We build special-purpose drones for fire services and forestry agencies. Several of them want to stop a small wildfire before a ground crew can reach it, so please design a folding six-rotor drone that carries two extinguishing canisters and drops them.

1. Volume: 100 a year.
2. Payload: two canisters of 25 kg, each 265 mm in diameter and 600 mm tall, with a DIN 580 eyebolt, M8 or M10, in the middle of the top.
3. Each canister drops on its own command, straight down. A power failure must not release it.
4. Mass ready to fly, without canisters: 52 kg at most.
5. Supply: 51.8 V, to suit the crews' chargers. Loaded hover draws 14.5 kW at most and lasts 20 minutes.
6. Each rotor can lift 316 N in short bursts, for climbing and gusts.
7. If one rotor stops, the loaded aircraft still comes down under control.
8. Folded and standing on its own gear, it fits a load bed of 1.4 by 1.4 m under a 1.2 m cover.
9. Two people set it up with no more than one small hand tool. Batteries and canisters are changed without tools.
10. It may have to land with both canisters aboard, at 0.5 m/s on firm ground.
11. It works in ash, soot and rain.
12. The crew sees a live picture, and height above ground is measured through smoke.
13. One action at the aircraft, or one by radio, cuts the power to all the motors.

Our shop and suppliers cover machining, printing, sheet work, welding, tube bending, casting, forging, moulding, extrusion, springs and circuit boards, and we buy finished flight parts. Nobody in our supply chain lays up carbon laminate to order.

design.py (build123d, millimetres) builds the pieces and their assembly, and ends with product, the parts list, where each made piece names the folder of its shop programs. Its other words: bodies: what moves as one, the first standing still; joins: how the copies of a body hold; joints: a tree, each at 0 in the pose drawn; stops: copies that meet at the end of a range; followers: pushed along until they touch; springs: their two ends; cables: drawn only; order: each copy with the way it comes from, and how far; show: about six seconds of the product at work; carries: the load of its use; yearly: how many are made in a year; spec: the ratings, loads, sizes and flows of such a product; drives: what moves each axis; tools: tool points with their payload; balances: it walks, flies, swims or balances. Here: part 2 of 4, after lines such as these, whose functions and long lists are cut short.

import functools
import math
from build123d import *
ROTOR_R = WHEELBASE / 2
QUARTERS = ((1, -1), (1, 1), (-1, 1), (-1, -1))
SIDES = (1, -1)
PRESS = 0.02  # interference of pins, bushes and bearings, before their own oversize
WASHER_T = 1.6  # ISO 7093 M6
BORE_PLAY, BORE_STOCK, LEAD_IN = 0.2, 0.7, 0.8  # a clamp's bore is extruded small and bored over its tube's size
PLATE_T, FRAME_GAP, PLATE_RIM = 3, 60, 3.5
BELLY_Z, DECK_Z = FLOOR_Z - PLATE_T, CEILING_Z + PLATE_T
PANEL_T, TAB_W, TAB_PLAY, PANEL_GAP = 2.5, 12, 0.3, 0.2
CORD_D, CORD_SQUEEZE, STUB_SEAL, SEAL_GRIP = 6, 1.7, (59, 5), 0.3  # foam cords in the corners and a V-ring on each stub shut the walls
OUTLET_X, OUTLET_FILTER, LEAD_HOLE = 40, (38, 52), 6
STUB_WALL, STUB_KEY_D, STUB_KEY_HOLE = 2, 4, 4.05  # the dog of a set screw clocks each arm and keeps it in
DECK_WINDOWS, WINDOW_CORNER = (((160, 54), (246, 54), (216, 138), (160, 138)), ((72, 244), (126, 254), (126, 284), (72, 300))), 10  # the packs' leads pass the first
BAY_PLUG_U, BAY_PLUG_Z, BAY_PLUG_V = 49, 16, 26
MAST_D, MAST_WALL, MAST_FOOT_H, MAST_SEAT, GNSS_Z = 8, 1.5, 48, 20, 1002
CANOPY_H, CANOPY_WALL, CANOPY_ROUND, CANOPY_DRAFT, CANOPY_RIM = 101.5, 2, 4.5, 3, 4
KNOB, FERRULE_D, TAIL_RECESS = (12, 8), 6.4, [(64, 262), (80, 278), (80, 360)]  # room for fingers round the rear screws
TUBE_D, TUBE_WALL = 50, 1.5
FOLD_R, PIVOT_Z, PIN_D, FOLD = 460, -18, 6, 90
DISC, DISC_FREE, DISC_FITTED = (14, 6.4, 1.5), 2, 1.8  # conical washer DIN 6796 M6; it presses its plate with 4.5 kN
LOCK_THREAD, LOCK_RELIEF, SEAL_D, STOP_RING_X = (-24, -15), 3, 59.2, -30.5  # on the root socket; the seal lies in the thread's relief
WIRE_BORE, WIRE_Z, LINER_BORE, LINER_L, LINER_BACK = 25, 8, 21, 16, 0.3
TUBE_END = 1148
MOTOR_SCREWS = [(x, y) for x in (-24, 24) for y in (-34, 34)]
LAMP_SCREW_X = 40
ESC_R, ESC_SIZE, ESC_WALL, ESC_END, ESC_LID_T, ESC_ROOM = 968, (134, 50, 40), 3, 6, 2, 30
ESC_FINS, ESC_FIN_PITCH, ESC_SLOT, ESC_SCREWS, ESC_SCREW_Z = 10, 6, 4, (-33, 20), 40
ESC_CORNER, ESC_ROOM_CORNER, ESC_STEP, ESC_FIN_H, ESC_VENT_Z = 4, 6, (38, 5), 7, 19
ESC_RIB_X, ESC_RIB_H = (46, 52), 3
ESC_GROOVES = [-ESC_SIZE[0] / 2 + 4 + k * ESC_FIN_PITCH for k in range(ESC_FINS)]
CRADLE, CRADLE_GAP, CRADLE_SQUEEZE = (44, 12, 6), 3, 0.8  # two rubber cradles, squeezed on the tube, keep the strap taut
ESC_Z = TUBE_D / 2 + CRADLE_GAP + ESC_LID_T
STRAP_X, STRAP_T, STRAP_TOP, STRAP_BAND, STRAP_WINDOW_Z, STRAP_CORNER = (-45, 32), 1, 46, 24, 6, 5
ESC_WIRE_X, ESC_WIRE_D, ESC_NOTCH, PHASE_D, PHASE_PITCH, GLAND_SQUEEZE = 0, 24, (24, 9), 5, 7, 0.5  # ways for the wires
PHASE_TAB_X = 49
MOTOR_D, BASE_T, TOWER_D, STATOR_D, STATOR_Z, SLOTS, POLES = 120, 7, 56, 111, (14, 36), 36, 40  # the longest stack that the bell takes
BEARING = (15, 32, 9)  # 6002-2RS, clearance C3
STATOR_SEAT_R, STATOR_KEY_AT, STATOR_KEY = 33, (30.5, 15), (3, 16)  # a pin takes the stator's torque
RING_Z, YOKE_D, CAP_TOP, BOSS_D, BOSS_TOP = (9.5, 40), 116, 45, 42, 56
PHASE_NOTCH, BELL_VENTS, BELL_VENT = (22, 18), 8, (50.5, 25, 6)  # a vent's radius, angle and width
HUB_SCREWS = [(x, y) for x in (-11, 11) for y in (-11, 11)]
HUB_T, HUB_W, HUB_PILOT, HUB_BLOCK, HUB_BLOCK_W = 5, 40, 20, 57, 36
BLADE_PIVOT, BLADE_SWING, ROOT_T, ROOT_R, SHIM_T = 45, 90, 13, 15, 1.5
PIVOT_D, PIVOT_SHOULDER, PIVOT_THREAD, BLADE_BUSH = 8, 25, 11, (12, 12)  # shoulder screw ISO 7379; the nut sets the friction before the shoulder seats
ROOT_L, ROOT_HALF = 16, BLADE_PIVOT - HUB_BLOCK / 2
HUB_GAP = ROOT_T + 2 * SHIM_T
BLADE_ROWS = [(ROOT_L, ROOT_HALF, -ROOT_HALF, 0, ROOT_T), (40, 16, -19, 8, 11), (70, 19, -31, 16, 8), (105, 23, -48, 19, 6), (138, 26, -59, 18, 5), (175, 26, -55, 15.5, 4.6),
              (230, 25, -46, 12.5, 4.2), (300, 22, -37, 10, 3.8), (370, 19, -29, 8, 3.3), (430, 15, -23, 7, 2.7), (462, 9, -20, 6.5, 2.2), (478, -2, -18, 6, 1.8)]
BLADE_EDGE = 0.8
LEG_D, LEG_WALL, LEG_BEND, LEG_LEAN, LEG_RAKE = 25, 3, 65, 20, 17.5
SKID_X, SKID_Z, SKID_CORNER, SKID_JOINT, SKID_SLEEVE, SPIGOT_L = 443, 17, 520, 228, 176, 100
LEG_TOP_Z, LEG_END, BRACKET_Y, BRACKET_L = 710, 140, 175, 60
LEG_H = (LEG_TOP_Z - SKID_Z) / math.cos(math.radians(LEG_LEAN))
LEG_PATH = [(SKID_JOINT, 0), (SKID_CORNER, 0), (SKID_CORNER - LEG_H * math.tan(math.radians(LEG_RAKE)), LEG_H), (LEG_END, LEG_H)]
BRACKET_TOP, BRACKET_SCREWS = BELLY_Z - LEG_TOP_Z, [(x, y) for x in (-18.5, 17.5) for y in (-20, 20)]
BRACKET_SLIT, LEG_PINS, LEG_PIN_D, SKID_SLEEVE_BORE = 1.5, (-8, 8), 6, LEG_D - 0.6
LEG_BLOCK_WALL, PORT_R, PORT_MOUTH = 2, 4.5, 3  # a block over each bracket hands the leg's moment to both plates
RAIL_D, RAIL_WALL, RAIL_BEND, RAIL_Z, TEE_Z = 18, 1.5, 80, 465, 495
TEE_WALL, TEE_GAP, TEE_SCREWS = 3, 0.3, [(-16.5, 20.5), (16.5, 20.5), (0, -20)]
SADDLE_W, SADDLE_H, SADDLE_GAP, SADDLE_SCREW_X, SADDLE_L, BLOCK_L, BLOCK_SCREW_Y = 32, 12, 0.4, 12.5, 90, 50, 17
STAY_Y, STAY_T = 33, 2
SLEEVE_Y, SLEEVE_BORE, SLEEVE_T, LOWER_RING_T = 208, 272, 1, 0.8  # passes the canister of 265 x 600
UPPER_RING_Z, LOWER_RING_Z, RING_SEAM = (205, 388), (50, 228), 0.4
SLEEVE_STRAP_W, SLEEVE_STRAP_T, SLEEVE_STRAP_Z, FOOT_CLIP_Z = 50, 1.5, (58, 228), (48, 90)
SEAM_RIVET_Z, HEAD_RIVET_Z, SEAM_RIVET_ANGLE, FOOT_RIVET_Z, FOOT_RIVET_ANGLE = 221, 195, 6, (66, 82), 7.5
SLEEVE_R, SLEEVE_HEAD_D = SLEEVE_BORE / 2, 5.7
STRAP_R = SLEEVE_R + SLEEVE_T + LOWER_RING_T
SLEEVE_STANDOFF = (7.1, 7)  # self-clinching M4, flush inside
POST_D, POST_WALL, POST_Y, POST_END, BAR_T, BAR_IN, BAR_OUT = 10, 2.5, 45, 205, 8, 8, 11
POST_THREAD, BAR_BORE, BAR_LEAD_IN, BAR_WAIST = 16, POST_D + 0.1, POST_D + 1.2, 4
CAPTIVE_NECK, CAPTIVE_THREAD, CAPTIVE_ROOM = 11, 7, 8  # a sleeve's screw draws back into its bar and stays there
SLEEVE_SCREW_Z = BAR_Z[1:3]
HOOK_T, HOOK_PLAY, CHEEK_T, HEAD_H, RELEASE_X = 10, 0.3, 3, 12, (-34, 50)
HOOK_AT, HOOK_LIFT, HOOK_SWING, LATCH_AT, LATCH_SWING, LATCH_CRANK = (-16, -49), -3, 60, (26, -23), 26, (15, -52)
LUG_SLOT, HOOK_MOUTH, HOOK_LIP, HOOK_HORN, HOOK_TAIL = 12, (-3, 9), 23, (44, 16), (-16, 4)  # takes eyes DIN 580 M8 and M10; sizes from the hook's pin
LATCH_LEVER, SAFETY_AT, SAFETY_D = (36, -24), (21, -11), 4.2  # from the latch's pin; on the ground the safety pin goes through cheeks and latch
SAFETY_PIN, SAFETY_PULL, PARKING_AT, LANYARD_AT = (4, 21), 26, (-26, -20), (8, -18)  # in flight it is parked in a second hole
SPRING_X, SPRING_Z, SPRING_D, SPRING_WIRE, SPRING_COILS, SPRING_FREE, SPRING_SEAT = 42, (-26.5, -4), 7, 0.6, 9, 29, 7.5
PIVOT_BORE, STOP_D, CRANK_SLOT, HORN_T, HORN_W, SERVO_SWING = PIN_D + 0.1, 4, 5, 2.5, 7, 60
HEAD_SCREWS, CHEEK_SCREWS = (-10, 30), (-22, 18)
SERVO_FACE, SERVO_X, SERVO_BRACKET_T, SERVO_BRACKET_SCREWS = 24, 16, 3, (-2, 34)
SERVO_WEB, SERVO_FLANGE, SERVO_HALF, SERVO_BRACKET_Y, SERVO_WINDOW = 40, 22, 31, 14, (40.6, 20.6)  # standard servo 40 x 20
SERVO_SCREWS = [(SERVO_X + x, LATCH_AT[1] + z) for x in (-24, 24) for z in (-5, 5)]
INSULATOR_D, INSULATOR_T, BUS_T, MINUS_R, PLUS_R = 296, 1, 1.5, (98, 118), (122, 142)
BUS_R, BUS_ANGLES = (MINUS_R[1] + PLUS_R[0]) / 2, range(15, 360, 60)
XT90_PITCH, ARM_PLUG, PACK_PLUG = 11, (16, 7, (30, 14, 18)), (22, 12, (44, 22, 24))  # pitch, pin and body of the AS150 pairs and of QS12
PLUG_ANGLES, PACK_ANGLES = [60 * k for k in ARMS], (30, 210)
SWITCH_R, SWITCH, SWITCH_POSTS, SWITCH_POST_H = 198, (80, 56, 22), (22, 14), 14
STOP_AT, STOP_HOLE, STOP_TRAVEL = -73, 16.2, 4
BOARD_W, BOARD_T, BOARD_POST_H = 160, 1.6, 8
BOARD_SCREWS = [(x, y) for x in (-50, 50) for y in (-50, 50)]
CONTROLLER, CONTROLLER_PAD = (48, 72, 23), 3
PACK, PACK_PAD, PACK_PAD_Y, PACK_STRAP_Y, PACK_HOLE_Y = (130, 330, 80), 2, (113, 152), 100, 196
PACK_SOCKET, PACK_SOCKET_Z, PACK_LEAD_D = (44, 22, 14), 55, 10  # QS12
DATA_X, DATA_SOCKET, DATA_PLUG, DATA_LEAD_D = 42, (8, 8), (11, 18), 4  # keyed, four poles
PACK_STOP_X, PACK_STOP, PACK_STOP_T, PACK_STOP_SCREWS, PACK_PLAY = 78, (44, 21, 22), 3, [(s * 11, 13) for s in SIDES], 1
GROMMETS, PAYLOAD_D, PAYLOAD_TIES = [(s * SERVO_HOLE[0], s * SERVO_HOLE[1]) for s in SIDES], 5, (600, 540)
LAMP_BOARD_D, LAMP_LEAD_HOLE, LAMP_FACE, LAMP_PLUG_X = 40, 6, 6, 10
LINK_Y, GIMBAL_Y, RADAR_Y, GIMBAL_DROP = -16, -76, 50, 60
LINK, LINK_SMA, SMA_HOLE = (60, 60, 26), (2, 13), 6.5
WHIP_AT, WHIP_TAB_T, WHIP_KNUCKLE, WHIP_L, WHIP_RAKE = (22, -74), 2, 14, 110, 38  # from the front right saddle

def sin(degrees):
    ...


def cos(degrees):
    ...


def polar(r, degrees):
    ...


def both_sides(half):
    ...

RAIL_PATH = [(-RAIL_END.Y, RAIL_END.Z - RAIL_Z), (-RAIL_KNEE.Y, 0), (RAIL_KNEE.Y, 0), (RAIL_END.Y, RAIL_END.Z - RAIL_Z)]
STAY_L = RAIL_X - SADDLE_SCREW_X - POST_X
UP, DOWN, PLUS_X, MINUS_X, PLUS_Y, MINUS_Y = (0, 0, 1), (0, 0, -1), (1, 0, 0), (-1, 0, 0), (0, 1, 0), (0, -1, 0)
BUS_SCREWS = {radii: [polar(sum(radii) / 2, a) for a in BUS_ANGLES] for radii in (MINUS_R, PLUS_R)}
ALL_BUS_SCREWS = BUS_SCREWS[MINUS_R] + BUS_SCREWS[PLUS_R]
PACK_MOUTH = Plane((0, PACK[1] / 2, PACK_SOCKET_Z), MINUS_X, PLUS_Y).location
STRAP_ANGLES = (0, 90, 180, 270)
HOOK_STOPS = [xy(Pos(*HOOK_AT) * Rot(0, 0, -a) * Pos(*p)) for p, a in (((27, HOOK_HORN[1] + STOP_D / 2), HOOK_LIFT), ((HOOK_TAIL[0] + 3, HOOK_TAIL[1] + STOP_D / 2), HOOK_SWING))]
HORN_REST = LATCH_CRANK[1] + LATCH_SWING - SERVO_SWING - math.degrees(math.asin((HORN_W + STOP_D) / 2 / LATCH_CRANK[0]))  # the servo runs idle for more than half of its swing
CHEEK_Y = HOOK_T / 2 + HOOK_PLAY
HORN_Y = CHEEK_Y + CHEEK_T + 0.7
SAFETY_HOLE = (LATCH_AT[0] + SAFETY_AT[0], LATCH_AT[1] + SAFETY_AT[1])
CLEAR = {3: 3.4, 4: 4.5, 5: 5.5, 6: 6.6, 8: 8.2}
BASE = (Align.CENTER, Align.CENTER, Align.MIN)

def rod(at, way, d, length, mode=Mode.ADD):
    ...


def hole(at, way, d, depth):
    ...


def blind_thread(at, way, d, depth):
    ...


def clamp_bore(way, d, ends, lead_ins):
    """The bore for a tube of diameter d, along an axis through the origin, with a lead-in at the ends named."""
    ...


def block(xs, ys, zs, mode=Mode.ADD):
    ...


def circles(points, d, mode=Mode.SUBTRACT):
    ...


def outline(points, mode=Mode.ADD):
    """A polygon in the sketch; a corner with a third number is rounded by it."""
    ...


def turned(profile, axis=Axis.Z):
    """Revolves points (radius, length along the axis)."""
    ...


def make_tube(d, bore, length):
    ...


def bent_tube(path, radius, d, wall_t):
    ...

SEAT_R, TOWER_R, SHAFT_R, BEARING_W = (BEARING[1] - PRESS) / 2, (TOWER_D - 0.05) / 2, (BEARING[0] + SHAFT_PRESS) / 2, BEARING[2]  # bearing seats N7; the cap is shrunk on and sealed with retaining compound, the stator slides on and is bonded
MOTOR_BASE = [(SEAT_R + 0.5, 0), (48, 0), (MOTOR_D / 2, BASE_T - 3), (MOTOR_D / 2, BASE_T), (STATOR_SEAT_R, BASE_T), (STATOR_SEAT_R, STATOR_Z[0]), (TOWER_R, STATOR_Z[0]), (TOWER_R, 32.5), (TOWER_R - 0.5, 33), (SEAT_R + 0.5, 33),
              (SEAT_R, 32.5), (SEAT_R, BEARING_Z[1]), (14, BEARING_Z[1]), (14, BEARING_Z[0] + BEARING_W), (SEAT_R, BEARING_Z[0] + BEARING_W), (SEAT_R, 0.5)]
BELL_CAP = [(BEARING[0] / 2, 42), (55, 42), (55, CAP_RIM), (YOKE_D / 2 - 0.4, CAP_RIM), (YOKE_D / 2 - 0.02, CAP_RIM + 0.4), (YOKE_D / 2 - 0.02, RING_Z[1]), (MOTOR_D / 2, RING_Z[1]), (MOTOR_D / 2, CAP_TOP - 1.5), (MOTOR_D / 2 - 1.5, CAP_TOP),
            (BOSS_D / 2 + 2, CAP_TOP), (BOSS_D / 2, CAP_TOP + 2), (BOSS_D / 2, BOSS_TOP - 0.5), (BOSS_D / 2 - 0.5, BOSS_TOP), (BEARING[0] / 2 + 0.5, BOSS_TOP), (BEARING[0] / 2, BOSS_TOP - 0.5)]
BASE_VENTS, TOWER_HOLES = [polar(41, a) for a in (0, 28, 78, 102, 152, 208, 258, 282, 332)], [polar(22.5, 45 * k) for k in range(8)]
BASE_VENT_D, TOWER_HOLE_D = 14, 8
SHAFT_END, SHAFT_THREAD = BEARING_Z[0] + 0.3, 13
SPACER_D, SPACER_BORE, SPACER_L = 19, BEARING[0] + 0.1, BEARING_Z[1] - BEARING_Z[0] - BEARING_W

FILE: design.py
MOTOR_SHAFT = [(0, SHAFT_END), (BEARING[0] / 2 - 0.5, SHAFT_END), (BEARING[0] / 2, SHAFT_END + 0.5), (BEARING[0] / 2, 42), (SHAFT_R, 42.2), (SHAFT_R, BOSS_TOP), (HUB_PILOT / 2 - 0.03, BOSS_TOP),
               (HUB_PILOT / 2 - 0.03, BOSS_TOP + HUB_T - 0.5), (HUB_PILOT / 2 - 0.5, BOSS_TOP + HUB_T), (0, BOSS_TOP + HUB_T)]


def make_motor_base():
    with BuildPart() as base:
        turned(MOTOR_BASE)
        for x, y in MOTOR_SCREWS:
            hole((x, y, 0), UP, 4, BASE_T)
        with BuildSketch():
            with Locations((-MOTOR_D / 2, 0)):
                SlotOverall(2 * PHASE_NOTCH[0], PHASE_NOTCH[1])
            circles(BASE_VENTS, BASE_VENT_D, Mode.ADD)
        extrude(amount=BASE_T, mode=Mode.SUBTRACT)
        for x, y in TOWER_HOLES:
            hole((x, y, 0), UP, TOWER_HOLE_D, STATOR_Z[1])
        hole((*polar(*STATOR_KEY_AT), 0), UP, STATOR_KEY[0] - PRESS, STATOR_Z[0])
    return base.part


def make_bell_cap():
    with BuildPart() as cap:
        turned(BELL_CAP)
        with BuildSketch(Plane.XY.offset(CAP_TOP)):
            for k in range(BELL_VENTS):
                SlotArc(CenterArc((0, 0), BELL_VENT[0], k * 360 / BELL_VENTS, BELL_VENT[1]), BELL_VENT[2])
        extrude(amount=-4, mode=Mode.SUBTRACT)
        for x, y in HUB_SCREWS:
            hole((x, y, BOSS_TOP), DOWN, 4, BOSS_TOP)
    return cap.part


def make_motor_shaft():
    with BuildPart() as shaft:
        turned(MOTOR_SHAFT)
        blind_thread((0, 0, SHAFT_END), UP, 6, SHAFT_THREAD)
    return shaft.part


def make_bearing_spacer():
    return make_tube(SPACER_D, SPACER_BORE, SPACER_L)


def hub_holes():
    circles(HUB_SCREWS, CLEAR[4])
    circles([(0, 0)], HUB_PILOT)


def make_hub_plate():
    with BuildPart() as plate:
        with BuildSketch():
            outline([(-BLADE_PIVOT, -ROOT_R), (-20, -HUB_W / 2, 20), (20, -HUB_W / 2, 20), (BLADE_PIVOT, -ROOT_R), (BLADE_PIVOT, ROOT_R), (20, HUB_W / 2, 20), (-20, HUB_W / 2, 20), (-BLADE_PIVOT, ROOT_R)])
            circles([(s * BLADE_PIVOT, 0) for s in SIDES], 2 * ROOT_R, Mode.ADD)
            circles([(s * BLADE_PIVOT, 0) for s in SIDES], PIVOT_D)
            hub_holes()
        extrude(amount=HUB_T)
    return plate.part


def make_hub_spacer():
    with BuildPart() as spacer:
        with BuildSketch():
            RectangleRounded(HUB_BLOCK, HUB_BLOCK_W, 2)
            hub_holes()
        extrude(amount=HUB_GAP)
    return spacer.part


def make_esc_housing():
    length, width, high = ESC_SIZE
    with BuildPart() as housing:
        with BuildSketch():
            RectangleRounded(length, width, ESC_CORNER)
        extrude(amount=high)
        block((ESC_STEP[0], length), (-width, width), (high - ESC_STEP[1], high), Mode.SUBTRACT)
        block(ESC_RIB_X, (-width / 2, width / 2), (high - ESC_STEP[1], high - ESC_STEP[1] + ESC_RIB_H))
        for x in ESC_GROOVES:
            block((x, x + ESC_SLOT), (-width, width), (high - ESC_FIN_H, high), Mode.SUBTRACT)
        with BuildSketch():
            RectangleRounded(length - 2 * ESC_END, width - 2 * ESC_WALL, ESC_ROOM_CORNER)
        extrude(amount=ESC_ROOM, mode=Mode.SUBTRACT)
        block((length / 2 - 10, length), (-ESC_NOTCH[0] / 2, ESC_NOTCH[0] / 2), (0, ESC_NOTCH[1]), Mode.SUBTRACT)
        for x in ESC_SCREWS:
            hole((x, -width, ESC_SCREW_Z - ESC_Z), PLUS_Y, 3, 2 * width)
        hole((-length / 2, 0, ESC_VENT_Z), PLUS_X, 6, ESC_END + 1)
    return housing.part


def make_esc_lid():
    with BuildPart() as lid:
        with BuildSketch():
            RectangleRounded(*ESC_SIZE[:2], ESC_CORNER)
            circles([(ESC_WIRE_X, 0)], ESC_WIRE_D)
        extrude(amount=ESC_LID_T)
    return lid.part


def make_phase_gland():
    with BuildPart() as gland:  # cut larger than its notch
        with BuildSketch():
            Rectangle(ESC_NOTCH[0] + 2 * GLAND_SQUEEZE, ESC_NOTCH[1] + 2 * GLAND_SQUEEZE)
            with GridLocations(PHASE_PITCH, 1, 3, 1):
                Circle(PHASE_D / 2, mode=Mode.SUBTRACT)
        extrude(amount=ESC_END - 2)
    return gland.part


def make_esc_cradle():
    with BuildPart() as cradle:  # y from the tube's axis
        with BuildSketch():
            with Locations((0, TUBE_D / 2 + CRADLE_GAP)):
                Rectangle(*CRADLE[:2], align=(Align.CENTER, Align.MAX))
            circles([(0, -CRADLE_SQUEEZE)], TUBE_D)
        extrude(amount=CRADLE[2])
    return cradle.part


def make_esc_strap():
    with BuildPart() as strap:
        with BuildSketch(Plane.YZ.offset(STRAP_X[0])):
            for r, mode in ((TUBE_D / 2 + STRAP_T, Mode.ADD), (TUBE_D / 2, Mode.SUBTRACT)):
                Circle(r, mode=mode)
                Rectangle(2 * r, STRAP_TOP, align=(Align.CENTER, Align.MIN), mode=mode)
        extrude(amount=STRAP_X[1] - STRAP_X[0])
        with BuildSketch(Plane.XZ):
            left, right = STRAP_X[0] + STRAP_BAND, STRAP_X[1] - STRAP_BAND
            outline([(left, -TUBE_D), (right, -TUBE_D), (right, STRAP_WINDOW_Z, STRAP_CORNER), (left, STRAP_WINDOW_Z, STRAP_CORNER)])
        extrude(amount=TUBE_D, both=True, mode=Mode.SUBTRACT)
        for x in ESC_SCREWS:
            hole((x, -TUBE_D, ESC_SCREW_Z), PLUS_Y, CLEAR[3], 2 * TUBE_D)
    return strap.part


LAMP_PLUG_R = TUBE_D / 2 - TUBE_WALL - 0.15
LAMP_HOLDER = [(LAMP_LEAD_HOLE / 2, LAMP_FACE), (LAMP_LEAD_HOLE / 2, 2), (19, 2), (19, -14), (LAMP_PLUG_R - 0.6, -14), (LAMP_PLUG_R, -13.4), (LAMP_PLUG_R, 0), (28, 0), (28, 2.5), (27.5, 3), (22.9, 3), (22.9, LAMP_FACE - 0.4), (22.5, LAMP_FACE)]


def make_lamp_holder():
    with BuildPart() as holder:  # z from the tube's end
        turned(LAMP_HOLDER)
        hole((0, -TUBE_D, ROTOR_R + LAMP_SCREW_X - TUBE_END), PLUS_Y, 3, 2 * TUBE_D)
    return holder.part


def make_lamp_board():
    return make_tube(LAMP_BOARD_D, LAMP_LEAD_HOLE, BOARD_T)


def lens_rooms():
    with BuildPart() as ear:
        with BuildSketch():
            outline([(20, -8.9), (39.8, -7.9, 3), (39.8, 7.9, 3), (20, 8.9)])
            Circle(25, mode=Mode.SUBTRACT)
        extrude(amount=7, taper=2)
    with BuildPart() as dome:
        turned([(0, 0), (23.1, 0), (22.8, 11.2, 0.5), (18.6, 12.2, 2), (17.6, 19.5, 1), (10.6, 22.4, 5), (0, 22.9)])
    return ear.part, dome.part


def make_lamp_lens():
    with BuildPart() as lens:
        with BuildSketch():
            outline([(20, -11), (42, -10, 5), (42, 10, 5), (20, 11)])
        extrude(amount=9, taper=2)
        turned([(0, 0), (25.2, 0), (24.8, 13, 1.5), (20.5, 14, 1), (19.5, 21, 2), (11, 24.5, 6), (0, 25)])
        add(lens_rooms(), mode=Mode.SUBTRACT)
    return lens.part


# ---------------------------------------------------------------- landing gear
def make_leg():
    with BuildPart() as leg:
        bent_tube(LEG_PATH, LEG_BEND, LEG_D, LEG_WALL)
        for x in LEG_PINS:
            hole((BRACKET_Y + x, LEG_H - LEG_D, 0), PLUS_Y, LEG_PIN_D + 0.1, 2 * LEG_D)
    return leg.part


def make_skid_tube():
    return make_tube(LEG_D, LEG_D - 2 * LEG_WALL, 2 * SKID_JOINT)


SPIGOT_R = LEG_D / 2 - LEG_WALL - 0.15
SKID_SPIGOT = [(6, 0), (SPIGOT_R - 0.8, 0), (SPIGOT_R, 0.8), (SPIGOT_R, SPIGOT_L - 0.8), (SPIGOT_R - 0.8, SPIGOT_L), (6, SPIGOT_L)]


def make_skid_spigot():
    with BuildPart() as spigot:
        turned(SKID_SPIGOT)
    return spigot.part


def make_skid_sleeve():
    return make_tube(2 * SKID_Z, SKID_SLEEVE_BORE, SKID_SLEEVE)


def bracket_section():
    with BuildSketch() as section:
        Circle(LEG_D / 2 + 4)
        outline([(-24, -9, 1.5), (0, -9), (0, 4), (23, 4, 1.5), (23, BRACKET_TOP, 1), (-24, BRACKET_TOP, 1)])
        Circle((LEG_D + BORE_PLAY - BORE_STOCK) / 2, mode=Mode.SUBTRACT)
    return section.sketch


BRACKET_PIN = Vector(-sin(LEG_LEAN), 0, cos(LEG_LEAN))


def make_leg_bracket():
    with BuildPart() as bracket:
        extrude(Plane.XZ * bracket_section(), BRACKET_L / 2, both=True)
        ends = (-BRACKET_L / 2, BRACKET_L / 2)
        clamp_bore(PLUS_Y, LEG_D, ends, ends)
        block((-LEG_D, 0), (-BRACKET_L, BRACKET_L), (-BRACKET_SLIT / 2, BRACKET_SLIT / 2), Mode.SUBTRACT)
        for x, y in BRACKET_SCREWS:
            hole((x, y, BRACKET_TOP), DOWN, 5, 32 if x < 0 else BRACKET_TOP - 4 + 14)
            if x < 0:
                hole((x, y, BRACKET_TOP), DOWN, CLEAR[5], BRACKET_TOP)
        for y in LEG_PINS:
            hole(Vector(0, y, 0) - 30 * BRACKET_PIN, BRACKET_PIN, LEG_PIN_D - PRESS, 60)
    return bracket.part


def leg_block_section():
    """A rectangular tube with an open screw port in each corner, about its own middle."""
    xs, ys = (sorted({p[i] for p in BRACKET_SCREWS}) for i in (0, 1))
    width, length = xs[1] - xs[0], ys[1] - ys[0]
    with BuildSketch() as section:
        RectangleRounded(width + 2 * PORT_R, length + 2 * PORT_R, PORT_R)
        Rectangle(width + 2 * (PORT_R - LEG_BLOCK_WALL), length + 2 * (PORT_R - LEG_BLOCK_WALL), mode=Mode.SUBTRACT)
        ports = [(sx * width / 2, sy * length / 2) for sx, sy in QUARTERS]
        circles(ports, 2 * PORT_R, Mode.ADD)
        circles(ports, CLEAR[5])
        for x, y in ports:
            with Locations(Pos(x, y) * Rot(0, 0, math.degrees(math.atan2(-y, -x)))):
                Rectangle(2 * PORT_R, PORT_MOUTH, align=(Align.MIN, Align.CENTER), mode=Mode.SUBTRACT)
    return section.sketch


def make_leg_block():
    with BuildPart() as post:
        extrude(leg_block_section(), FRAME_GAP)
    return post.part


def make_rail():
    with BuildPart() as rail:
        bent_tube(RAIL_PATH, RAIL_BEND, RAIL_D, RAIL_WALL)
    return rail.part


def make_tee_half():
    with BuildPart() as tee:
        with BuildSketch(Plane.XY.offset(TEE_GAP)):
            outline(both_sides([(8, -25, 3), (22, -14), (22, 25, 3), (RAIL_D / 2 + TEE_WALL + 0.5, 34), (RAIL_D / 2 + TEE_WALL + 0.5, 46)]))
        extrude(amount=TEE_WALL)
        rod((-22, 0, 0), PLUS_X, LEG_D + 2 * TEE_WALL, 44)
        rod((0, 0, 0), PLUS_Y, RAIL_D + 2 * TEE_WALL, 46)
        hole((-30, 0, 0), PLUS_X, LEG_D, 60)
        hole((0, 0, 0), PLUS_Y, RAIL_D, 60)
        split(bisect_by=Plane.XY.offset(TEE_GAP))
        for x, y in TEE_SCREWS:
            hole((x, y, 0), UP, CLEAR[3], TEE_GAP + TEE_WALL)
    return tee.part


def saddle_section():
    with BuildSketch() as section:
        outline(both_sides([(SADDLE_W / 2, SADDLE_GAP), (SADDLE_W / 2, SADDLE_H, 1)]))
        Circle(RAIL_D / 2, mode=Mode.SUBTRACT)
    return section.sketch


def make_rail_saddle():
    with BuildPart() as saddle:
        extrude(Plane.XZ * saddle_section(), SADDLE_L / 2, both=True)
        for s in SIDES:
            hole((-SADDLE_SCREW_X, s * STAY_Y, 0), UP, CLEAR[3], SADDLE_H)
            hole((SADDLE_SCREW_X, s * STAY_Y, 0), UP, 3, SADDLE_H)
    return saddle.part


BLOCK_SCREWS = [(sx * SADDLE_SCREW_X, sy * BLOCK_SCREW_Y) for sx, sy in QUARTERS]


def make_rail_block():
    with BuildPart() as saddle:
        extrude(Plane.XZ * saddle_section(), BLOCK_L / 2, both=True)
        for x, y in BLOCK_SCREWS:
            hole((x, y, 0), UP, CLEAR[3], SADDLE_H)
    return saddle.part


def make_stay():
    with BuildPart() as stay:
        with BuildSketch():
            SlotCenterToCenter(STAY_L, 9)
            circles([(s * STAY_L / 2, 0) for s in SIDES], CLEAR[3])
        extrude(amount=STAY_T)
    return stay.part


def make_antenna_tab():
    with BuildPart() as tab:  # under a saddle's outer screws
        with BuildSketch():
            inner, outer, end = SADDLE_SCREW_X - 5.5, WHIP_AT[0] + 7, WHIP_AT[1] - 8
            outline([(inner, STAY_Y + 6, 4), (inner, -SADDLE_L / 2, 4), (WHIP_AT[0] - 7, end, 4), (outer, end, 4), (outer, -STAY_Y, 4), (SADDLE_SCREW_X + 5.5, STAY_Y + 6, 4)])
            circles([(SADDLE_SCREW_X, s * STAY_Y) for s in SIDES], CLEAR[3])
            circles([WHIP_AT], SMA_HOLE)
        extrude(amount=WHIP_TAB_T)
    return tab.part


# ---------------------------------------------------------------- rack and sleeves
POST_L = BELLY_Z - POST_END


def make_rack_post():
    with BuildPart() as post:
        Cylinder(POST_D / 2, POST_L, align=BASE)
        hole((0, 0, 0), UP, POST_D - 2 * POST_WALL, POST_L)
        hole((0, 0, POST_L), DOWN, 6, POST_THREAD)
    return post.part


def make_post_bar():
    with BuildPart() as bar:
        with BuildSketch():
            outline([(-BAR_IN, -POST_Y - 8, 3), (BAR_OUT, -POST_Y - 8, 3), (BAR_OUT, -POST_Y + 8, 3), (BAR_WAIST, -POST_Y + 16, 5), (BAR_WAIST, POST_Y - 16, 5), (BAR_OUT, POST_Y - 8, 3), (BAR_OUT, POST_Y + 8, 3), (-BAR_IN, POST_Y + 8, 3)])
            circles([(0, s * POST_Y) for s in SIDES], BAR_BORE)
            circles([(0, s * STAY_Y) for s in SIDES], 3)
        extrude(amount=BAR_T / 2, both=True)
        hole((-BAR_IN, 0, 0), PLUS_X, 4, BAR_IN + BAR_WAIST)
        hole((-BAR_IN, 0, 0), PLUS_X, CLEAR[4], CAPTIVE_ROOM)
        for s in SIDES:
            hole((0, s * POST_Y, 0), PLUS_X, 4, BAR_OUT)
            with Locations((0, s * POST_Y, BAR_T / 2)):
                CounterSinkHole(BAR_BORE / 2, BAR_LEAD_IN / 2, counter_sink_angle=90)
    return bar.part


def rolled(r, t, zs, half_angle, holes):
    """A sheet rolled to the inner radius r about +x, with holes (degrees, height, size)."""
    with BuildPart() as sheet:
        with BuildSketch(Plane.XZ.rotated((0, 0, -half_angle))):
            outline([(r, zs[0]), (r + t, zs[0]), (r + t, zs[1]), (r, zs[1])])
        revolve(axis=Axis.Z, revolution_arc=2 * half_angle)
        for degrees, z, d in holes:
            hole((*polar(r - 1, degrees), z), (*polar(1, degrees), 0), d, t + 2)
    return sheet.part


RIVET_HOLE = 3.2
SEAM_HOLES = [(s * SEAM_RIVET_ANGLE, SEAM_RIVET_Z, RIVET_HOLE) for s in SIDES]
HEAD_HOLES = [(s * SEAM_RIVET_ANGLE, HEAD_RIVET_Z, RIVET_HOLE) for s in SIDES]
FOOT_HOLES = [(s * FOOT_RIVET_ANGLE, z, RIVET_HOLE) for s in SIDES for z in FOOT_RIVET_Z]


def round_sleeve(holes, angles=STRAP_ANGLES):
    """The holes of one strap at each of the angles, in a ring whose seam lies under the strap at 180 degrees."""
    return [((a + degrees + 180) % 360 - 180, z, d) for a in angles for degrees, z, d in holes]


def half_arc(width, r):
    return math.degrees(width / 2 / r)


ROLLED = {
    "upper ring": (SLEEVE_R, SLEEVE_T, UPPER_RING_Z, 180 - half_arc(RING_SEAM, SLEEVE_R), round_sleeve(SEAM_HOLES) + round_sleeve([(0, z, SLEEVE_STANDOFF[0]) for z in SLEEVE_SCREW_Z], STRAP_ANGLES[1::2])),
    "lower ring": (SLEEVE_R + SLEEVE_T, LOWER_RING_T, LOWER_RING_Z, 180 - half_arc(RING_SEAM, SLEEVE_R), round_sleeve(SEAM_HOLES + HEAD_HOLES + FOOT_HOLES)),
    "strap": (STRAP_R, SLEEVE_STRAP_T, SLEEVE_STRAP_Z, half_arc(SLEEVE_STRAP_W, STRAP_R), SEAM_HOLES + HEAD_HOLES + FOOT_HOLES),
    "foot clip": (STRAP_R + SLEEVE_STRAP_T, SLEEVE_STRAP_T, FOOT_CLIP_Z, half_arc(SLEEVE_STRAP_W + 4, STRAP_R), FOOT_HOLES),
}


def make_upper_ring():
    return rolled(*ROLLED["upper ring"])


def make_lower_ring():
    return rolled(*ROLLED["lower ring"])


def make_sleeve_strap():
    return rolled(*ROLLED["strap"])


def make_foot_clip():
    return rolled(*ROLLED["foot clip"])


# ---------------------------------------------------------------- releases
def make_release_head():
    with BuildPart() as head:
        block(RELEASE_X, (-CHEEK_Y, CHEEK_Y), (-HEAD_H, 0))
        for x in HEAD_SCREWS:
            hole((x, 0, 0), DOWN, 5, HEAD_H)
        for x in CHEEK_SCREWS:
            hole((x, -CHEEK_Y, -HEAD_H / 2), PLUS_Y, CLEAR[4], 2 * CHEEK_Y)
        hole((SPRING_X, 0, SPRING_Z[1]), DOWN, SPRING_SEAT, HEAD_H)
    return head.part


def make_release_cheek():
    half, top, foot = LUG_SLOT / 2, HOOK_AT[1] + HOOK_MOUTH[1] + 4, -70
    spare = math.degrees((CRANK_SLOT - STOP_D) / 2 / LATCH_CRANK[0])  # the slot's ends stop the latch's pin
    with BuildPart() as cheek:
        with BuildSketch():
            outline([(RELEASE_X[0], 0), (RELEASE_X[0], -52, 6), (-22, foot, 4), (-half - 3, foot, 2), (-half, foot + 6), (-half, top, 5), (half, top, 5), (half, foot + 12), (half + 8, foot, 2), (24, foot, 6),
                     (RELEASE_X[1] + 3, -38, 6), (RELEASE_X[1] + 3, -20), (RELEASE_X[1], -HEAD_H), (RELEASE_X[1], 0)])
            circles([HOOK_AT, LATCH_AT], PIN_D - PRESS)
            circles(HOOK_STOPS, STOP_D - PRESS)
            circles([(x, -HEAD_H / 2) for x in CHEEK_SCREWS], CLEAR[4])
            circles([SAFETY_HOLE, PARKING_AT], SAFETY_D)
            circles([LANYARD_AT], 3)
            SlotArc(CenterArc(LATCH_AT, LATCH_CRANK[0], LATCH_CRANK[1] + spare, LATCH_SWING - 2 * spare), CRANK_SLOT, mode=Mode.SUBTRACT)
        extrude(amount=CHEEK_T)
    return cheek.part


def make_hook():
    """A short lip carries the eye. The horn above it is what the eye pushes to shut the hook; its tip rests on the latch just past the latch's pin, so that the load draws the latch shut."""
    (lip, under), (reach, back), (tail, half) = HOOK_MOUTH, HOOK_HORN, HOOK_TAIL
    throat = -HOOK_AT[0] - LUG_SLOT / 2 - 1.5
    with BuildPart() as hook:
        with BuildSketch():
            outline([(tail, -half, 1.5), (-8, -half, 2), (-3, -10, 5), (12, -10, 8), (HOOK_LIP, lip - 3.5, 1.5), (HOOK_LIP, lip, 1.5), (throat, lip, 4), (throat, under, 4), (reach, under, 0.6), (reach, under + 3, 1.5),
                     (reach - 13, back, 5), (7, back, 6), (-7, half, 2), (tail, half, 1.5)])
            circles([(0, 0)], PIVOT_BORE)
        extrude(amount=HOOK_T / 2, both=True)
    return hook.part


def make_latch():
    """The rising horn cams the toe aside along its ramp, and the spring snaps it back. The lever stands out of the cheeks, to let go by hand."""
    toe, seat, (x, z) = HOOK_AT[1] + HOOK_MOUTH[1] - LATCH_AT[1], (SPRING_X - LATCH_AT[0], SPRING_Z[0] - LATCH_AT[1]), LATCH_LEVER
    with BuildPart() as latch:
        with BuildSketch() as side:
            outline([(0, 0), (3.5, -6), (3.5, toe, 1), (-3, toe, 0.6), (-3, toe - 3, 1), (4.5, toe - 21, 1.5), (8, toe - 21, 1.5), (15, -15, 4), (x - 4, z - 4, 2), (x, z, 2), (seat[0] + 5, seat[1] + 2, 1), (5, seat[1] + 2)])
            Circle(7.5)
            fillet([v for v in side.vertices() if abs(math.hypot(v.X, v.Y) - 7.5) < 0.01 and v.Y < -1], 2)
            circles([(0, 0)], PIVOT_BORE)
            circles([polar(*LATCH_CRANK)], STOP_D - PRESS)
            circles([SAFETY_AT], SAFETY_D)
        extrude(amount=HOOK_T / 2, both=True)
        hole((*seat, 0), PLUS_Y, SPRING_SEAT, 4)
    return latch.part

def make_latch_spring():
    return make_tube(SPRING_D, SPRING_D - 2 * SPRING_WIRE, SPRING_Z[1] - SPRING_Z[0])


def make_servo_bracket():
    t = SERVO_BRACKET_T
    with BuildPart() as bracket:
        with BuildSketch(Plane.YZ.offset(SERVO_X - SERVO_HALF)):
            outline([(0, -SERVO_WEB), (0, 0, 2 * t), (SERVO_FLANGE, 0), (SERVO_FLANGE, -t), (t, -t, t), (t, -SERVO_WEB)])
        extrude(amount=2 * SERVO_HALF)
        with Locations((SERVO_X, t / 2, LATCH_AT[1])):
            Box(SERVO_WINDOW[0], t, SERVO_WINDOW[1], mode=Mode.SUBTRACT)
        for x, z in SERVO_SCREWS:
            hole((x, 0, z), PLUS_Y, 3, t)
        for x in SERVO_BRACKET_SCREWS:
            hole((x, SERVO_BRACKET_Y, 0), DOWN, 3, t)
    return bracket.part


# ---------------------------------------------------------------- electrics
def plug_pins(side):
    """Where the plugs' pins meet the plus ring (side 1) or the minus ring (-1), and their holes."""
    return [(polar(BUS_R + side * pitch / 2, a), pin + 0.1) for angles, (pitch, pin, size) in ((PLUG_ANGLES, ARM_PLUG), (PACK_ANGLES, PACK_PLUG)) for a in angles]


def make_bus(radii, side):
    with BuildPart() as bus:
        with BuildSketch():
            Circle(radii[1])
            Circle(radii[0], mode=Mode.SUBTRACT)
            for at, d in plug_pins(side):
                circles([at], d)
            circles(BUS_SCREWS[radii], CLEAR[3])
        extrude(amount=BUS_T)
    return bus.part


def make_plus_bus():
    return make_bus(PLUS_R, 1)


def make_minus_bus():
    return make_bus(MINUS_R, -1)


def make_bus_insulator():
    with BuildPart() as disc:
        with BuildSketch():
            Circle(INSULATOR_D / 2)
            circles(ALL_BUS_SCREWS + BOARD_SCREWS, CLEAR[3])
        extrude(amount=INSULATOR_T)
    return disc.part


def make_distribution_board():
    with BuildPart() as board:
        with BuildSketch():
            RegularPolygon(BOARD_W / 2, 8, major_radius=False, rotation=22.5)
            circles(BOARD_SCREWS, 3.2)
        extrude(amount=BOARD_T)
    return board.part


def make_pad(width, length, thick):
    with BuildPart() as pad:
        with BuildSketch():
            RectangleRounded(width, length, 3)
        extrude(amount=thick)
    return pad.part


def make_controller_pad():
    return make_pad(CONTROLLER[0] - 4, CONTROLLER[1] - 4, CONTROLLER_PAD)


def make_pack_stop():
    (width, foot, high), t = PACK_STOP, PACK_STOP_T
    with BuildPart() as angle:  # y from the face that the pack meets
        with BuildSketch(Plane.YZ):
            outline([(0, high), (0, 0, 2 * t), (foot, 0), (foot, t), (t, t, t), (t, high)])
        extrude(amount=width / 2, both=True)
        for x, y in PACK_STOP_SCREWS:
            hole((x, y, 0), UP, CLEAR[4], t)
    return angle.part


def make_pack_pad():
    return make_pad(2 * PACK[0], 18, PACK_PAD)


# ---------------------------------------------------------------- bought: standard parts
def make_cap_screw(d, length):
    head = {3: 5.5, 4: 7, 5: 8.5}[d]
    with BuildPart() as screw:
        turned([(0, -length), (d / 2, -length), (d / 2, 0), (head / 2, 0), (head / 2, 0.9 * d), (0.45 * head, d), (0, d)])
        with BuildSketch(Plane.XY.offset(d)):
            RegularPolygon({3: 2.5, 4: 3, 5: 4}[d] / 2, 6, major_radius=False)
        extrude(amount=-0.55 * d, mode=Mode.SUBTRACT)
    return screw.part


def make_button_screw(d, length):
    head, key = {3: (5.7, 2), 4: (7.6, 2.5), 5: (9.5, 3), 6: (10.5, 4)}[d]
    with BuildPart() as screw:
        turned([(0, -length), (d / 2, -length), (d / 2, 0), (head / 2, 0), (head / 2, 0.08 * d), (0.42 * head, 0.28 * d), (0.22 * head, 0.55 * d), (0, 0.55 * d)])
        with BuildSketch(Plane.XY.offset(0.55 * d)):
            RegularPolygon(key / 2, 6, major_radius=False)
        extrude(amount=-0.35 * d, mode=Mode.SUBTRACT)
    return screw.part


def make_nut(d, flats, high, collar):
    with BuildPart() as nut:
        with BuildSketch():
            RegularPolygon(flats / 2, 6, major_radius=False)
        extrude(amount=high)
        if collar:
            rod((0, 0, high), UP, 0.9 * flats, collar)
        hole((0, 0, 0), UP, d, high + collar)
    return nut.part


def make_locknut(d):
    return make_nut(d, *{3: (5.5, 2.4, 1.6), 4: (7, 3.2, 1.8), 6: (10, 5.2, 1.8)}[d])


def make_pin(d, length):
    with BuildPart() as pin:
        turned([(0, 0), (0.4 * d, 0), (d / 2, 0.1 * d), (d / 2, length - 0.1 * d), (0.4 * d, length), (0, length)])
    return pin.part


def make_set_screw(d, length):
    with BuildPart() as screw:
        turned([(0, -length), (d / 2 - 0.45, -length), (d / 2, 0.45 - length), (d / 2, 0), (0, 0)])
        with BuildSketch():
            RegularPolygon(d / 4, 6, major_radius=False)
        extrude(amount=-d / 2, mode=Mode.SUBTRACT)
    return screw.part


def make_dog_screw():
    length = FRAME_GAP / 2 - TUBE_D / 2
    with BuildPart() as screw:
        add(make_set_screw(6, length))
        rod((0, 0, -length), DOWN, STUB_KEY_D, 3)
    return screw.part


def make_shoulder_screw():
    r, tip = PIVOT_D / 2 - 0.02, -PIVOT_SHOULDER - PIVOT_THREAD
    with BuildPart() as screw:
        turned([(0, tip), (3, tip), (3, -PIVOT_SHOULDER), (r, -PIVOT_SHOULDER), (r, 0), (6.5, 0), (6.5, 5), (6, 5.5), (0, 5.5)])
        with BuildSketch(Plane.XY.offset(5.5)):
            RegularPolygon(2, 6, major_radius=False)
        extrude(amount=-3.3, mode=Mode.SUBTRACT)
    return screw.part


def make_rivet(grip):
    with BuildPart() as rivet:
        turned([(0, 1.8), (1.6, 1.4), (2.62, 0), (1.5, 0), (1.5, -grip), (2.62, -grip), (1.6, -grip - 1.4), (0, -grip - 1.8)])
    return rivet.part


def make_standoff(d, outside, length, stud=6):
    with BuildPart() as post:
        rod((0, 0, -stud), UP, d, stud)
        Cylinder(outside / 2, length, align=BASE)
        hole((0, 0, length), DOWN, d, min(10, length - 2))
    return post.part


def make_thumb_screw():
    with BuildPart() as screw:
        turned([(0, 0), (2, 0), (2, 12), (4, 12), (4, 36), (7, 38), (7, 46), (6, 47), (0, 47)])
    return screw.part


def make_captive_screw():
    with BuildPart() as screw:
        tip = -CAPTIVE_NECK - CAPTIVE_THREAD
        turned([(0, tip), (1.6, tip), (2, tip + 0.4), (2, -CAPTIVE_NECK), (1.4, -CAPTIVE_NECK), (1.4, 0), (4, 0), (4, 6), (8, 6, 0.5), (8, 9.5, 0.5), (0, 9.5)])
    return screw.part


def make_panel_screw():
    (d, high), ferrule = KNOB, FERRULE_D / 2
    with BuildPart() as screw:  # the ferrule is flared in the canopy and keeps the screw
        turned([(0, -10), (2, -10), (2, 0.2 - CANOPY_WALL), (ferrule, 0.2 - CANOPY_WALL), (ferrule, 0), (d / 2, 0), (d / 2, high, 1), (0, high)])
    return screw.part


def make_conical_washer():
    (outside, bore, t), rise = DISC, DISC_FITTED - DISC[2]
    with BuildPart() as washer:  # as fitted; it stands on its rim
        turned([(bore / 2, rise), (outside / 2 - 0.5, 0), (outside / 2, 0), (outside / 2, t), (bore / 2 + 0.5, DISC_FITTED), (bore / 2, DISC_FITTED)])
    return washer.part


def make_safety_pin():
    d, length = SAFETY_PIN
    with BuildPart() as pin:
        turned([(0, -length), (d / 2 - 0.6, -length), (d / 2, 1 - length), (d / 2, 0), (3.5, 0), (3.5, 7), (0, 7)])
        with Locations((0, 0, 14)):
            Torus(10, 0.8, rotation=(90, 0, 0))
    return pin.part


def make_v_ring():
    (outside, high), r = STUB_SEAL, TUBE_D / 2 - SEAL_GRIP
    with BuildPart() as ring:  # z from the wall that its lip lies on
        turned([(r, 1.5), (outside / 2 - 1.5, -SEAL_GRIP), (outside / 2, -SEAL_GRIP), (r + 2, 2), (outside / 2, 2.5), (outside / 2 - 1, high), (r, high)])
    return ring.part


def make_corner_cord():
    with BuildPart() as cord:
        Cylinder(CORD_D / 2, FRAME_GAP, align=BASE)
    return cord.part


def make_edge_trim():
    wall_t, lip = 1.5, 4
    with BuildPart() as channel:  # round a window of the deck
        for z, high, more, mode in ((-wall_t, wall_t, lip, Mode.ADD), (0, PLATE_T, 0, Mode.ADD), (PLATE_T, wall_t, lip, Mode.ADD), (-wall_t, PLATE_T + 2 * wall_t, -wall_t, Mode.SUBTRACT)):
            with BuildSketch(Plane.XY.offset(z)):
                outline([(*p, WINDOW_CORNER) for p in DECK_WINDOWS[0]])
                if more:
                    offset(amount=more)
            extrude(amount=high, mode=mode)
    return channel.part


def make_o_ring():
    with BuildPart() as ring:
        Torus(SEAL_D / 2 + 1, 1)
    return ring.part


def make_grommet(bore, d, t):
    r = d / 2
    with BuildPart() as grommet:
        turned([(bore / 2, -2), (r + 2.5, -2, 1.2), (r + 2.5, 0), (r, 0), (r, t), (r + 2.5, t), (r + 2.5, t + 2, 1.2), (bore / 2, t + 2)])
    return grommet.part


def make_blind_grommet():
    r = LEAD_HOLE / 2 + SEAL_GRIP
    with BuildPart() as plug:  # z from the wall's outside
        turned([(0, -PANEL_T - 2), (r - 1, -PANEL_T - 2), (r, -PANEL_T), (r, 0), (r + 2.2, 0), (r + 2.2, 2, 1.2), (0, 2)])
    return plug.part


def make_wire_sleeve():
    r = ESC_WIRE_D / 2 + 0.3
    with BuildPart() as sleeve:  # z from the top of the controller's lid
        turned([(10, -12), (r - 1, -12), (r, -10.5), (r, 0), (r + 2.2, 0), (r + 2.2, 1.5), (10, 1.5)])
    return sleeve.part


def make_cable_gland():
    with BuildPart() as gland:
        turned([(0, -8), (6, -8), (6, 5.5), (8.3, 5.5), (8.3, 16), (6, 22), (0, 22)])
        with BuildSketch():
            RegularPolygon(7.5, 6, major_radius=False)
        extrude(amount=3.5)
        hole((0, 0, -8), UP, PAYLOAD_D, 30)
    return gland.part


def make_lamp_socket():
    r = (LAMP_LEAD_HOLE - 0.06) / 2
    with BuildPart() as socket:  # behind the holder's floor; its short lead goes on to the board
        turned([(2.5, -8), (4.5, -8), (4.5, 2), (r, 2), (r, LAMP_FACE - 0.2), (1, LAMP_FACE - 0.2), (1, -2), (2.5, -2)])
    return socket.part


def make_fold_liner():
    r = WIRE_BORE / 2 - 0.03
    with BuildPart() as liner:
        turned([(LINER_BORE / 2, 0, 1.4), (r, 0, 0.3), (r, LINER_L, 0.3), (LINER_BORE / 2, LINER_L, 1.4)])
    return liner.part


def make_tube_tie():
    with BuildPart() as band:  # for transport it is unhooked and stretched round the folded blades too
        Cylinder(TUBE_D / 2 + 3, 6, rotation=(0, 90, 0))
        block((-4, 4), (-4, 4), (TUBE_D / 2, TUBE_D / 2 + 6))
        hole((-5, 0, 0), PLUS_X, TUBE_D, 10)
    return band.part


def make_lead_tie():
    reach = POST_D / 2 + PAYLOAD_D
    with BuildPart() as tie:  # round a post and the lead beside it
        with BuildSketch():
            for more, mode in ((1, Mode.ADD), (0, Mode.SUBTRACT)):
                with Locations((PAYLOAD_D / 2, 0)):
                    SlotOverall(POST_D / 2 + reach + 2 * more, POST_D + 2 * more, mode=mode)
        extrude(amount=3.6)
    return tie.part


# ---------------------------------------------------------------- bought: units
def make_stator():
    with BuildPart() as stator:
        with BuildSketch(Plane.XY.offset(STATOR_Z[0])):
            Circle(STATOR_D / 2)
            Circle(TOWER_D / 2, mode=Mode.SUBTRACT)
            with PolarLocations(STATOR_D / 2 - 6, SLOTS):
                Rectangle(16, 2, mode=Mode.SUBTRACT)
            with PolarLocations(34, 12):
                Circle(3.5, mode=Mode.SUBTRACT)
            SlotCenterPoint(polar(TOWER_D / 2, STATOR_KEY_AT[1]), polar(*STATOR_KEY_AT), STATOR_KEY[0] + 0.1, mode=Mode.SUBTRACT)
        extrude(amount=STATOR_Z[1] - STATOR_Z[0])
        with BuildSketch(Plane.XY.offset(STATOR_Z[0] - 4)):
            with PolarLocations(47.5, SLOTS, 180 / SLOTS):
                Rectangle(11, 5)
        extrude(amount=STATOR_Z[1] - STATOR_Z[0] + 8)
    return stator.part


def make_magnet_ring():
    with BuildPart() as ring:
        turned([(YOKE_D / 2, RING_Z[0]), (MOTOR_D / 2, RING_Z[0]), (MOTOR_D / 2, RING_Z[1]), (YOKE_D / 2, RING_Z[1])])
        with BuildSketch(Plane.XY.offset(STATOR_Z[0])):
            with PolarLocations(STATOR_D / 2 + 1.8, POLES):
                Rectangle(2.6, 7)
        extrude(amount=STATOR_Z[1] - STATOR_Z[0])
    return ring.part


def make_inner_ring():
    return make_tube(20.4, BEARING[0], BEARING_W)


def make_outer_ring():
    with BuildPart() as ring:
        turned([(10.3, 0.3), (13.5, 0.3), (13.5, 0), (BEARING[1] / 2, 0), (BEARING[1] / 2, BEARING_W), (13.5, BEARING_W), (13.5, BEARING_W - 0.3), (10.3, BEARING_W - 0.3)])
    return ring.part


def blade_line(row, hand, side):
    """A spline across the chord, on the back (side 1) or the face (-1); at the root the section is square."""
    x, lead, trail, pitch, thick = row
    camber, edge, shares, points = min(pitch / 8, 1) * 0.04 * (lead - trail), max(BLADE_EDGE, thick * (1 - (x - ROOT_L) / 40)), [0, 0.04, 0.12, 0.3, 0.5, 0.7, 0.88, 1], []
    for s in shares:
        y = lead + (trail - lead) * s
        full = math.sin(math.pi * s ** 0.65) if s < 1 else 0
        z = (y - (lead + trail) / 4) * sin(pitch) / cos(pitch) + camber * (4 * s * (1 - s) - 0.5) + side * (edge + (thick - edge) * full) / 2
        points.append(Vector(x, hand * y, z))
    return Edge.make_spline(points, parameters=shares)


def make_blade(hand):
    sections = []
    for row in BLADE_ROWS:
        back, face = blade_line(row, hand, 1), blade_line(row, hand, -1)
        sections.append(Face(Wire([back, Edge.make_line(back @ 1, face @ 1), face, Edge.make_line(face @ 0, back @ 0)])))
    with BuildPart() as blade:
        loft(sections)
        with BuildSketch() as root:
            outline([(0, -ROOT_R), (ROOT_L, -ROOT_HALF), (ROOT_L, ROOT_HALF), (0, ROOT_R)])
            Circle(ROOT_R)
            Circle(BLADE_BUSH[0] / 2, mode=Mode.SUBTRACT)
        extrude(root.sketch, ROOT_T / 2, both=True)
    return blade.part


def make_left_blade():
    return make_blade(1)


def make_right_blade():
    return make_blade(-1)


def make_esc_board():
    with BuildPart() as board:  # z down from the housing's roof
        block((-58, 58), (-18, 18), (-5.6, -4))
        with GridLocations(16, 18, 6, 2):
            Box(11, 13, 4, align=(Align.CENTER, Align.CENTER, Align.MAX))
        for x in (-48, -35):
            rod((x, -16, -11.4), PLUS_Y, 12, 32)
        block((20, 30), (-10, 10), (-11, -5.6))
        block((38, 46), (-10, 10), (-11, -5.6))
        for y in (-PHASE_PITCH, 0, PHASE_PITCH):  # the motor's three leads come in through the gland and are soldered to these tabs
            block((PHASE_TAB_X - 1.5, PHASE_TAB_X), (y - PHASE_D / 2, y + PHASE_D / 2), (ESC_NOTCH[1] / 2 - PHASE_D / 2 - ESC_ROOM, -5.6))
    return board.part


def make_vent_plug():
    with BuildPart() as plug:
        turned([(0, -6), (3, -6), (3, 0), (5.5, 0), (5.5, 3), (4.5, 4), (0, 4)])
    return plug.part


def make_bus_plug(pitch, pin, size):
    """A socket with its plug in it; x points the way that the leads leave."""
    with BuildPart() as plug:
        with BuildSketch():
            outline([(-size[0] / 2, -size[1] / 2, 1), (size[0] / 2, -size[1] / 2, 3), (size[0] / 2, size[1] / 2, 3), (-size[0] / 2, size[1] / 2, 1)])
        extrude(amount=size[2])
        block((-size[0] / 2 + 2, size[0] / 2), (-size[1] / 2 - 3, size[1] / 2 + 3), (size[2] - 4, size[2] + 10))
        for s in SIDES:
            rod((s * pitch / 2, 0, 0), DOWN, pin, BUS_T)
    return plug.part


def make_bay_socket():
    with BuildPart() as socket:
        block((-5, 5), (-10.5, 10.5), (-8, BAY_PLUG_V))
        block((-7, 7), (-13, 13), (-2, 0))
        for s in SIDES:
            hole((0, s * XT90_PITCH / 2, BAY_PLUG_V), DOWN, 4.5, 10)
    return socket.part


def make_blanking_plug():
    with BuildPart() as plug:
        with BuildSketch(Plane.XY.offset(BAY_PLUG_V)):
            RectangleRounded(10, 21, 2)
        extrude(amount=20)
        for s in SIDES:
            rod((0, s * XT90_PITCH / 2, BAY_PLUG_V), DOWN, 4.5 + PRESS, 9)
    return plug.part


def make_socket_cap():
    with BuildPart() as cap:
        with BuildSketch(Plane.XY.offset(BAY_PLUG_V - 8)):
            RectangleRounded(12.4, 23.4, 1.2)
        extrude(amount=9.2)
        block((-4.85, 4.85), (-10.35, 10.35), (0, BAY_PLUG_V), Mode.SUBTRACT)
    return cap.part


def make_case(size, edge=3):
    with BuildPart() as case:
        with BuildSketch():
            RectangleRounded(*size[:2], 2 * edge)
        extrude(amount=size[2])
        chamfer(case.edges().group_by(Axis.Z)[-1], edge / 2)
    return case.part


def make_tapped_case(size, screws):
    with BuildPart() as case:
        add(make_case(size))
        for x, y in screws:
            hole((x, y, 0), UP, 3, 8)
    return case.part


def make_main_switch():
    with BuildPart() as switch:  # the pack's pair of terminals outboard, the bus's inboard, each under a boot
        add(make_case(SWITCH))
        for sx, sy in QUARTERS:
            rod((sx * SWITCH_POSTS[0], sy * SWITCH_POSTS[1], SWITCH[2]), UP, 16, SWITCH_POST_H)
    return switch.part


def make_stop_button():
    with BuildPart() as button:  # z from the panel's outside
        turned([(0, -30), (7, -30), (7, -12), (8, -12), (8, 0), (10, 0), (10, 5), (5.1, 5), (5.1, -STOP_TRAVEL), (0, -STOP_TRAVEL)])
    return button.part


def make_stop_knob():
    with BuildPart() as knob:
        turned([(0, 0), (5, 0), (5, 10), (12, 10), (12, 15, 2), (6, 18, 8), (0, 18)])
    return knob.part


def make_flight_pack():
    with BuildPart() as pack:
        add(make_case(PACK, 4))
        with BuildSketch(Plane(PACK_MOUTH)):
            RectangleRounded(*PACK_SOCKET[:2], 4)
        extrude(amount=-PACK_SOCKET[2], mode=Mode.SUBTRACT)
        hole((PACK_MOUTH * Pos(DATA_X, 0)).position, MINUS_Y, *DATA_SOCKET)
    return pack.part


def make_data_plug():
    with BuildPart() as plug:
        rod((0, 0, 0), DOWN, DATA_SOCKET[0] + PRESS, DATA_SOCKET[1])
        rod((0, 0, 0), UP, *DATA_PLUG)
        hole((0, 0, -DATA_SOCKET[1]), UP, DATA_LEAD_D + 0.4, DATA_SOCKET[1] + DATA_PLUG[1])
    return plug.part


def make_isolating_plug():
    width, high, deep = PACK_SOCKET
    with BuildPart() as plug:
        for more, length in ((PRESS, -deep), (4, 18)):
            with BuildSketch():
                RectangleRounded(width + more, high + more, 4)
                circles([(s * PACK_PLUG[0] / 2, 0) for s in SIDES], PACK_LEAD_D + 0.4)
            extrude(amount=length)
    return plug.part


def make_pack_strap():
    half, top = PACK[0] + PACK_PAD / 2, PACK_PAD + PACK[2]
    with BuildPart() as strap:
        with BuildSketch(Plane.XZ):
            outline(both_sides([(half + 1.5, -PLATE_T - 1.5, 1.6), (half + 1.5, top + 1.5, 1.6)]))
            outline(both_sides([(half, -PLATE_T), (half, top)]), Mode.SUBTRACT)
        extrude(amount=12.5, both=True)
    return strap.part


def make_gnss():
    with BuildPart() as puck:
        turned([(MAST_D / 2 + 0.05, 0), (8, 0), (24, 2), (38, 8, 3), (38, 14, 3), (24, 20, 10), (0, 21), (0, 8), (MAST_D / 2 + 0.05, 8)])
    return puck.part


def make_antenna():
    with BuildPart() as whip:
        turned([(0, -9), (3, -9), (3, 0), (5, 0), (5, 25), (4, 28), (3.5, 120, 2), (0, 120)])
    return whip.part


def make_video_antenna():
    with BuildPart() as whip:  # z down from the tab; it is raked forward at its knuckle
        turned([(0, -9), (3, -9), (3, 0), (5, 0), (5, WHIP_KNUCKLE), (0, WHIP_KNUCKLE)])
        with Locations((0, 0, WHIP_KNUCKLE)):
            Sphere(5.5)
        rod((0, 0, WHIP_KNUCKLE), (0, -sin(WHIP_RAKE), cos(WHIP_RAKE)), 7, WHIP_L)
    return whip.part


def make_video_link():
    with BuildPart() as link:
        add(make_tapped_case(LINK, BLOCK_SCREWS))
        rod((LINK_SMA[0], -LINK[1] / 2, LINK_SMA[1]), MINUS_Y, 8, 12)  # SMA socket with the lead's plug on it
    return link.part


def make_servo():
    with BuildPart() as servo:  # in the release's frame
        z = LATCH_AT[1]
        block((SERVO_X - 20, SERVO_X + 20), (15, 53), (z - 10, z + 10))
        block((SERVO_X - 27.5, SERVO_X + 27.5), (SERVO_FACE - 2.5, SERVO_FACE), (z - 9, z + 9))
        for x, height in SERVO_SCREWS:
            hole((x, 20, height), PLUS_Y, CLEAR[3], 12)
        hole((LATCH_AT[0], 15, z), PLUS_Y, 6.1, 6)
    return servo.part


def make_servo_horn():
    with BuildPart() as horn:  # about the latch's pin
        with BuildSketch(Plane.XZ.offset(-HORN_Y)):
            Circle(6)
            SlotCenterPoint(polar(LATCH_CRANK[0] / 2 + 1, HORN_REST), polar(LATCH_CRANK[0] + 1, HORN_REST), HORN_W)
        extrude(amount=-HORN_T)
        rod((0, HORN_Y, 0), PLUS_Y, 6, 20.9 - HORN_Y)  # spline of 25 teeth
    return horn.part


def make_gimbal_base():
    with BuildPart() as base:
        with BuildSketch():
            RectangleRounded(72, 64, 10)
        extrude(amount=-4)
        with Locations((0, 0, -9.5)), GridLocations(52, 44, 2, 2):
            Sphere(6.5)
        with BuildSketch(Plane.XY.offset(-15)):
            RectangleRounded(72, 64, 10)
        extrude(amount=-2)
        rod((0, 0, -17), DOWN, 36, 8)
        hole((0, 0, -25), UP, 8.1, 6)
        for x, y in BLOCK_SCREWS:
            hole((x, y, 0), DOWN, 3, 4)
    return base.part


def make_gimbal_pan():
    with BuildPart() as arm:
        rod((0, 0, -25.1), DOWN, 36, 6)
        rod((0, 0, -25.1), UP, 8, 6)
        block((-9, 9), (0, 46), (-31.1, -26))
        block((-9, 9), (40, 46), (-GIMBAL_DROP, -26))
        rod((0, 34, -GIMBAL_DROP), PLUS_Y, 28, 12)
        hole((0, 34, -GIMBAL_DROP), PLUS_Y, 8.1, 6)
    return arm.part


def make_gimbal_roll():
    with BuildPart() as arm:
        rod((0, 33.9, 0), MINUS_Y, 28, 5)
        rod((0, 33.9, 0), PLUS_Y, 8, 6)
        block((0, 30), (28.9, 33.9), (-7, 7))
        block((25, 30), (0, 33.9), (-7, 7))
        rod((20.1, 0, 0), PLUS_X, 24, 9.9)
        hole((20.1, 0, 0), PLUS_X, 8.1, 6)
    return arm.part


def make_camera():
    with BuildPart() as camera:
        Box(40, 36, 34)
        fillet(camera.edges().filter_by(Axis.X), 10)
        rod((0, -18, 0), MINUS_Y, 24, 5)
        hole((0, -23, 0), PLUS_Y, 18, 1.5)
        rod((20, 0, 0), PLUS_X, 8, 6)
    return camera.part


if __name__ == "__main__":
    button = functools.cache(make_button_screw)
    cap_screw = functools.cache(make_cap_screw)
    locknut = functools.cache(make_locknut)
    wide_washer = make_tube(18, 6.4, WASHER_T)
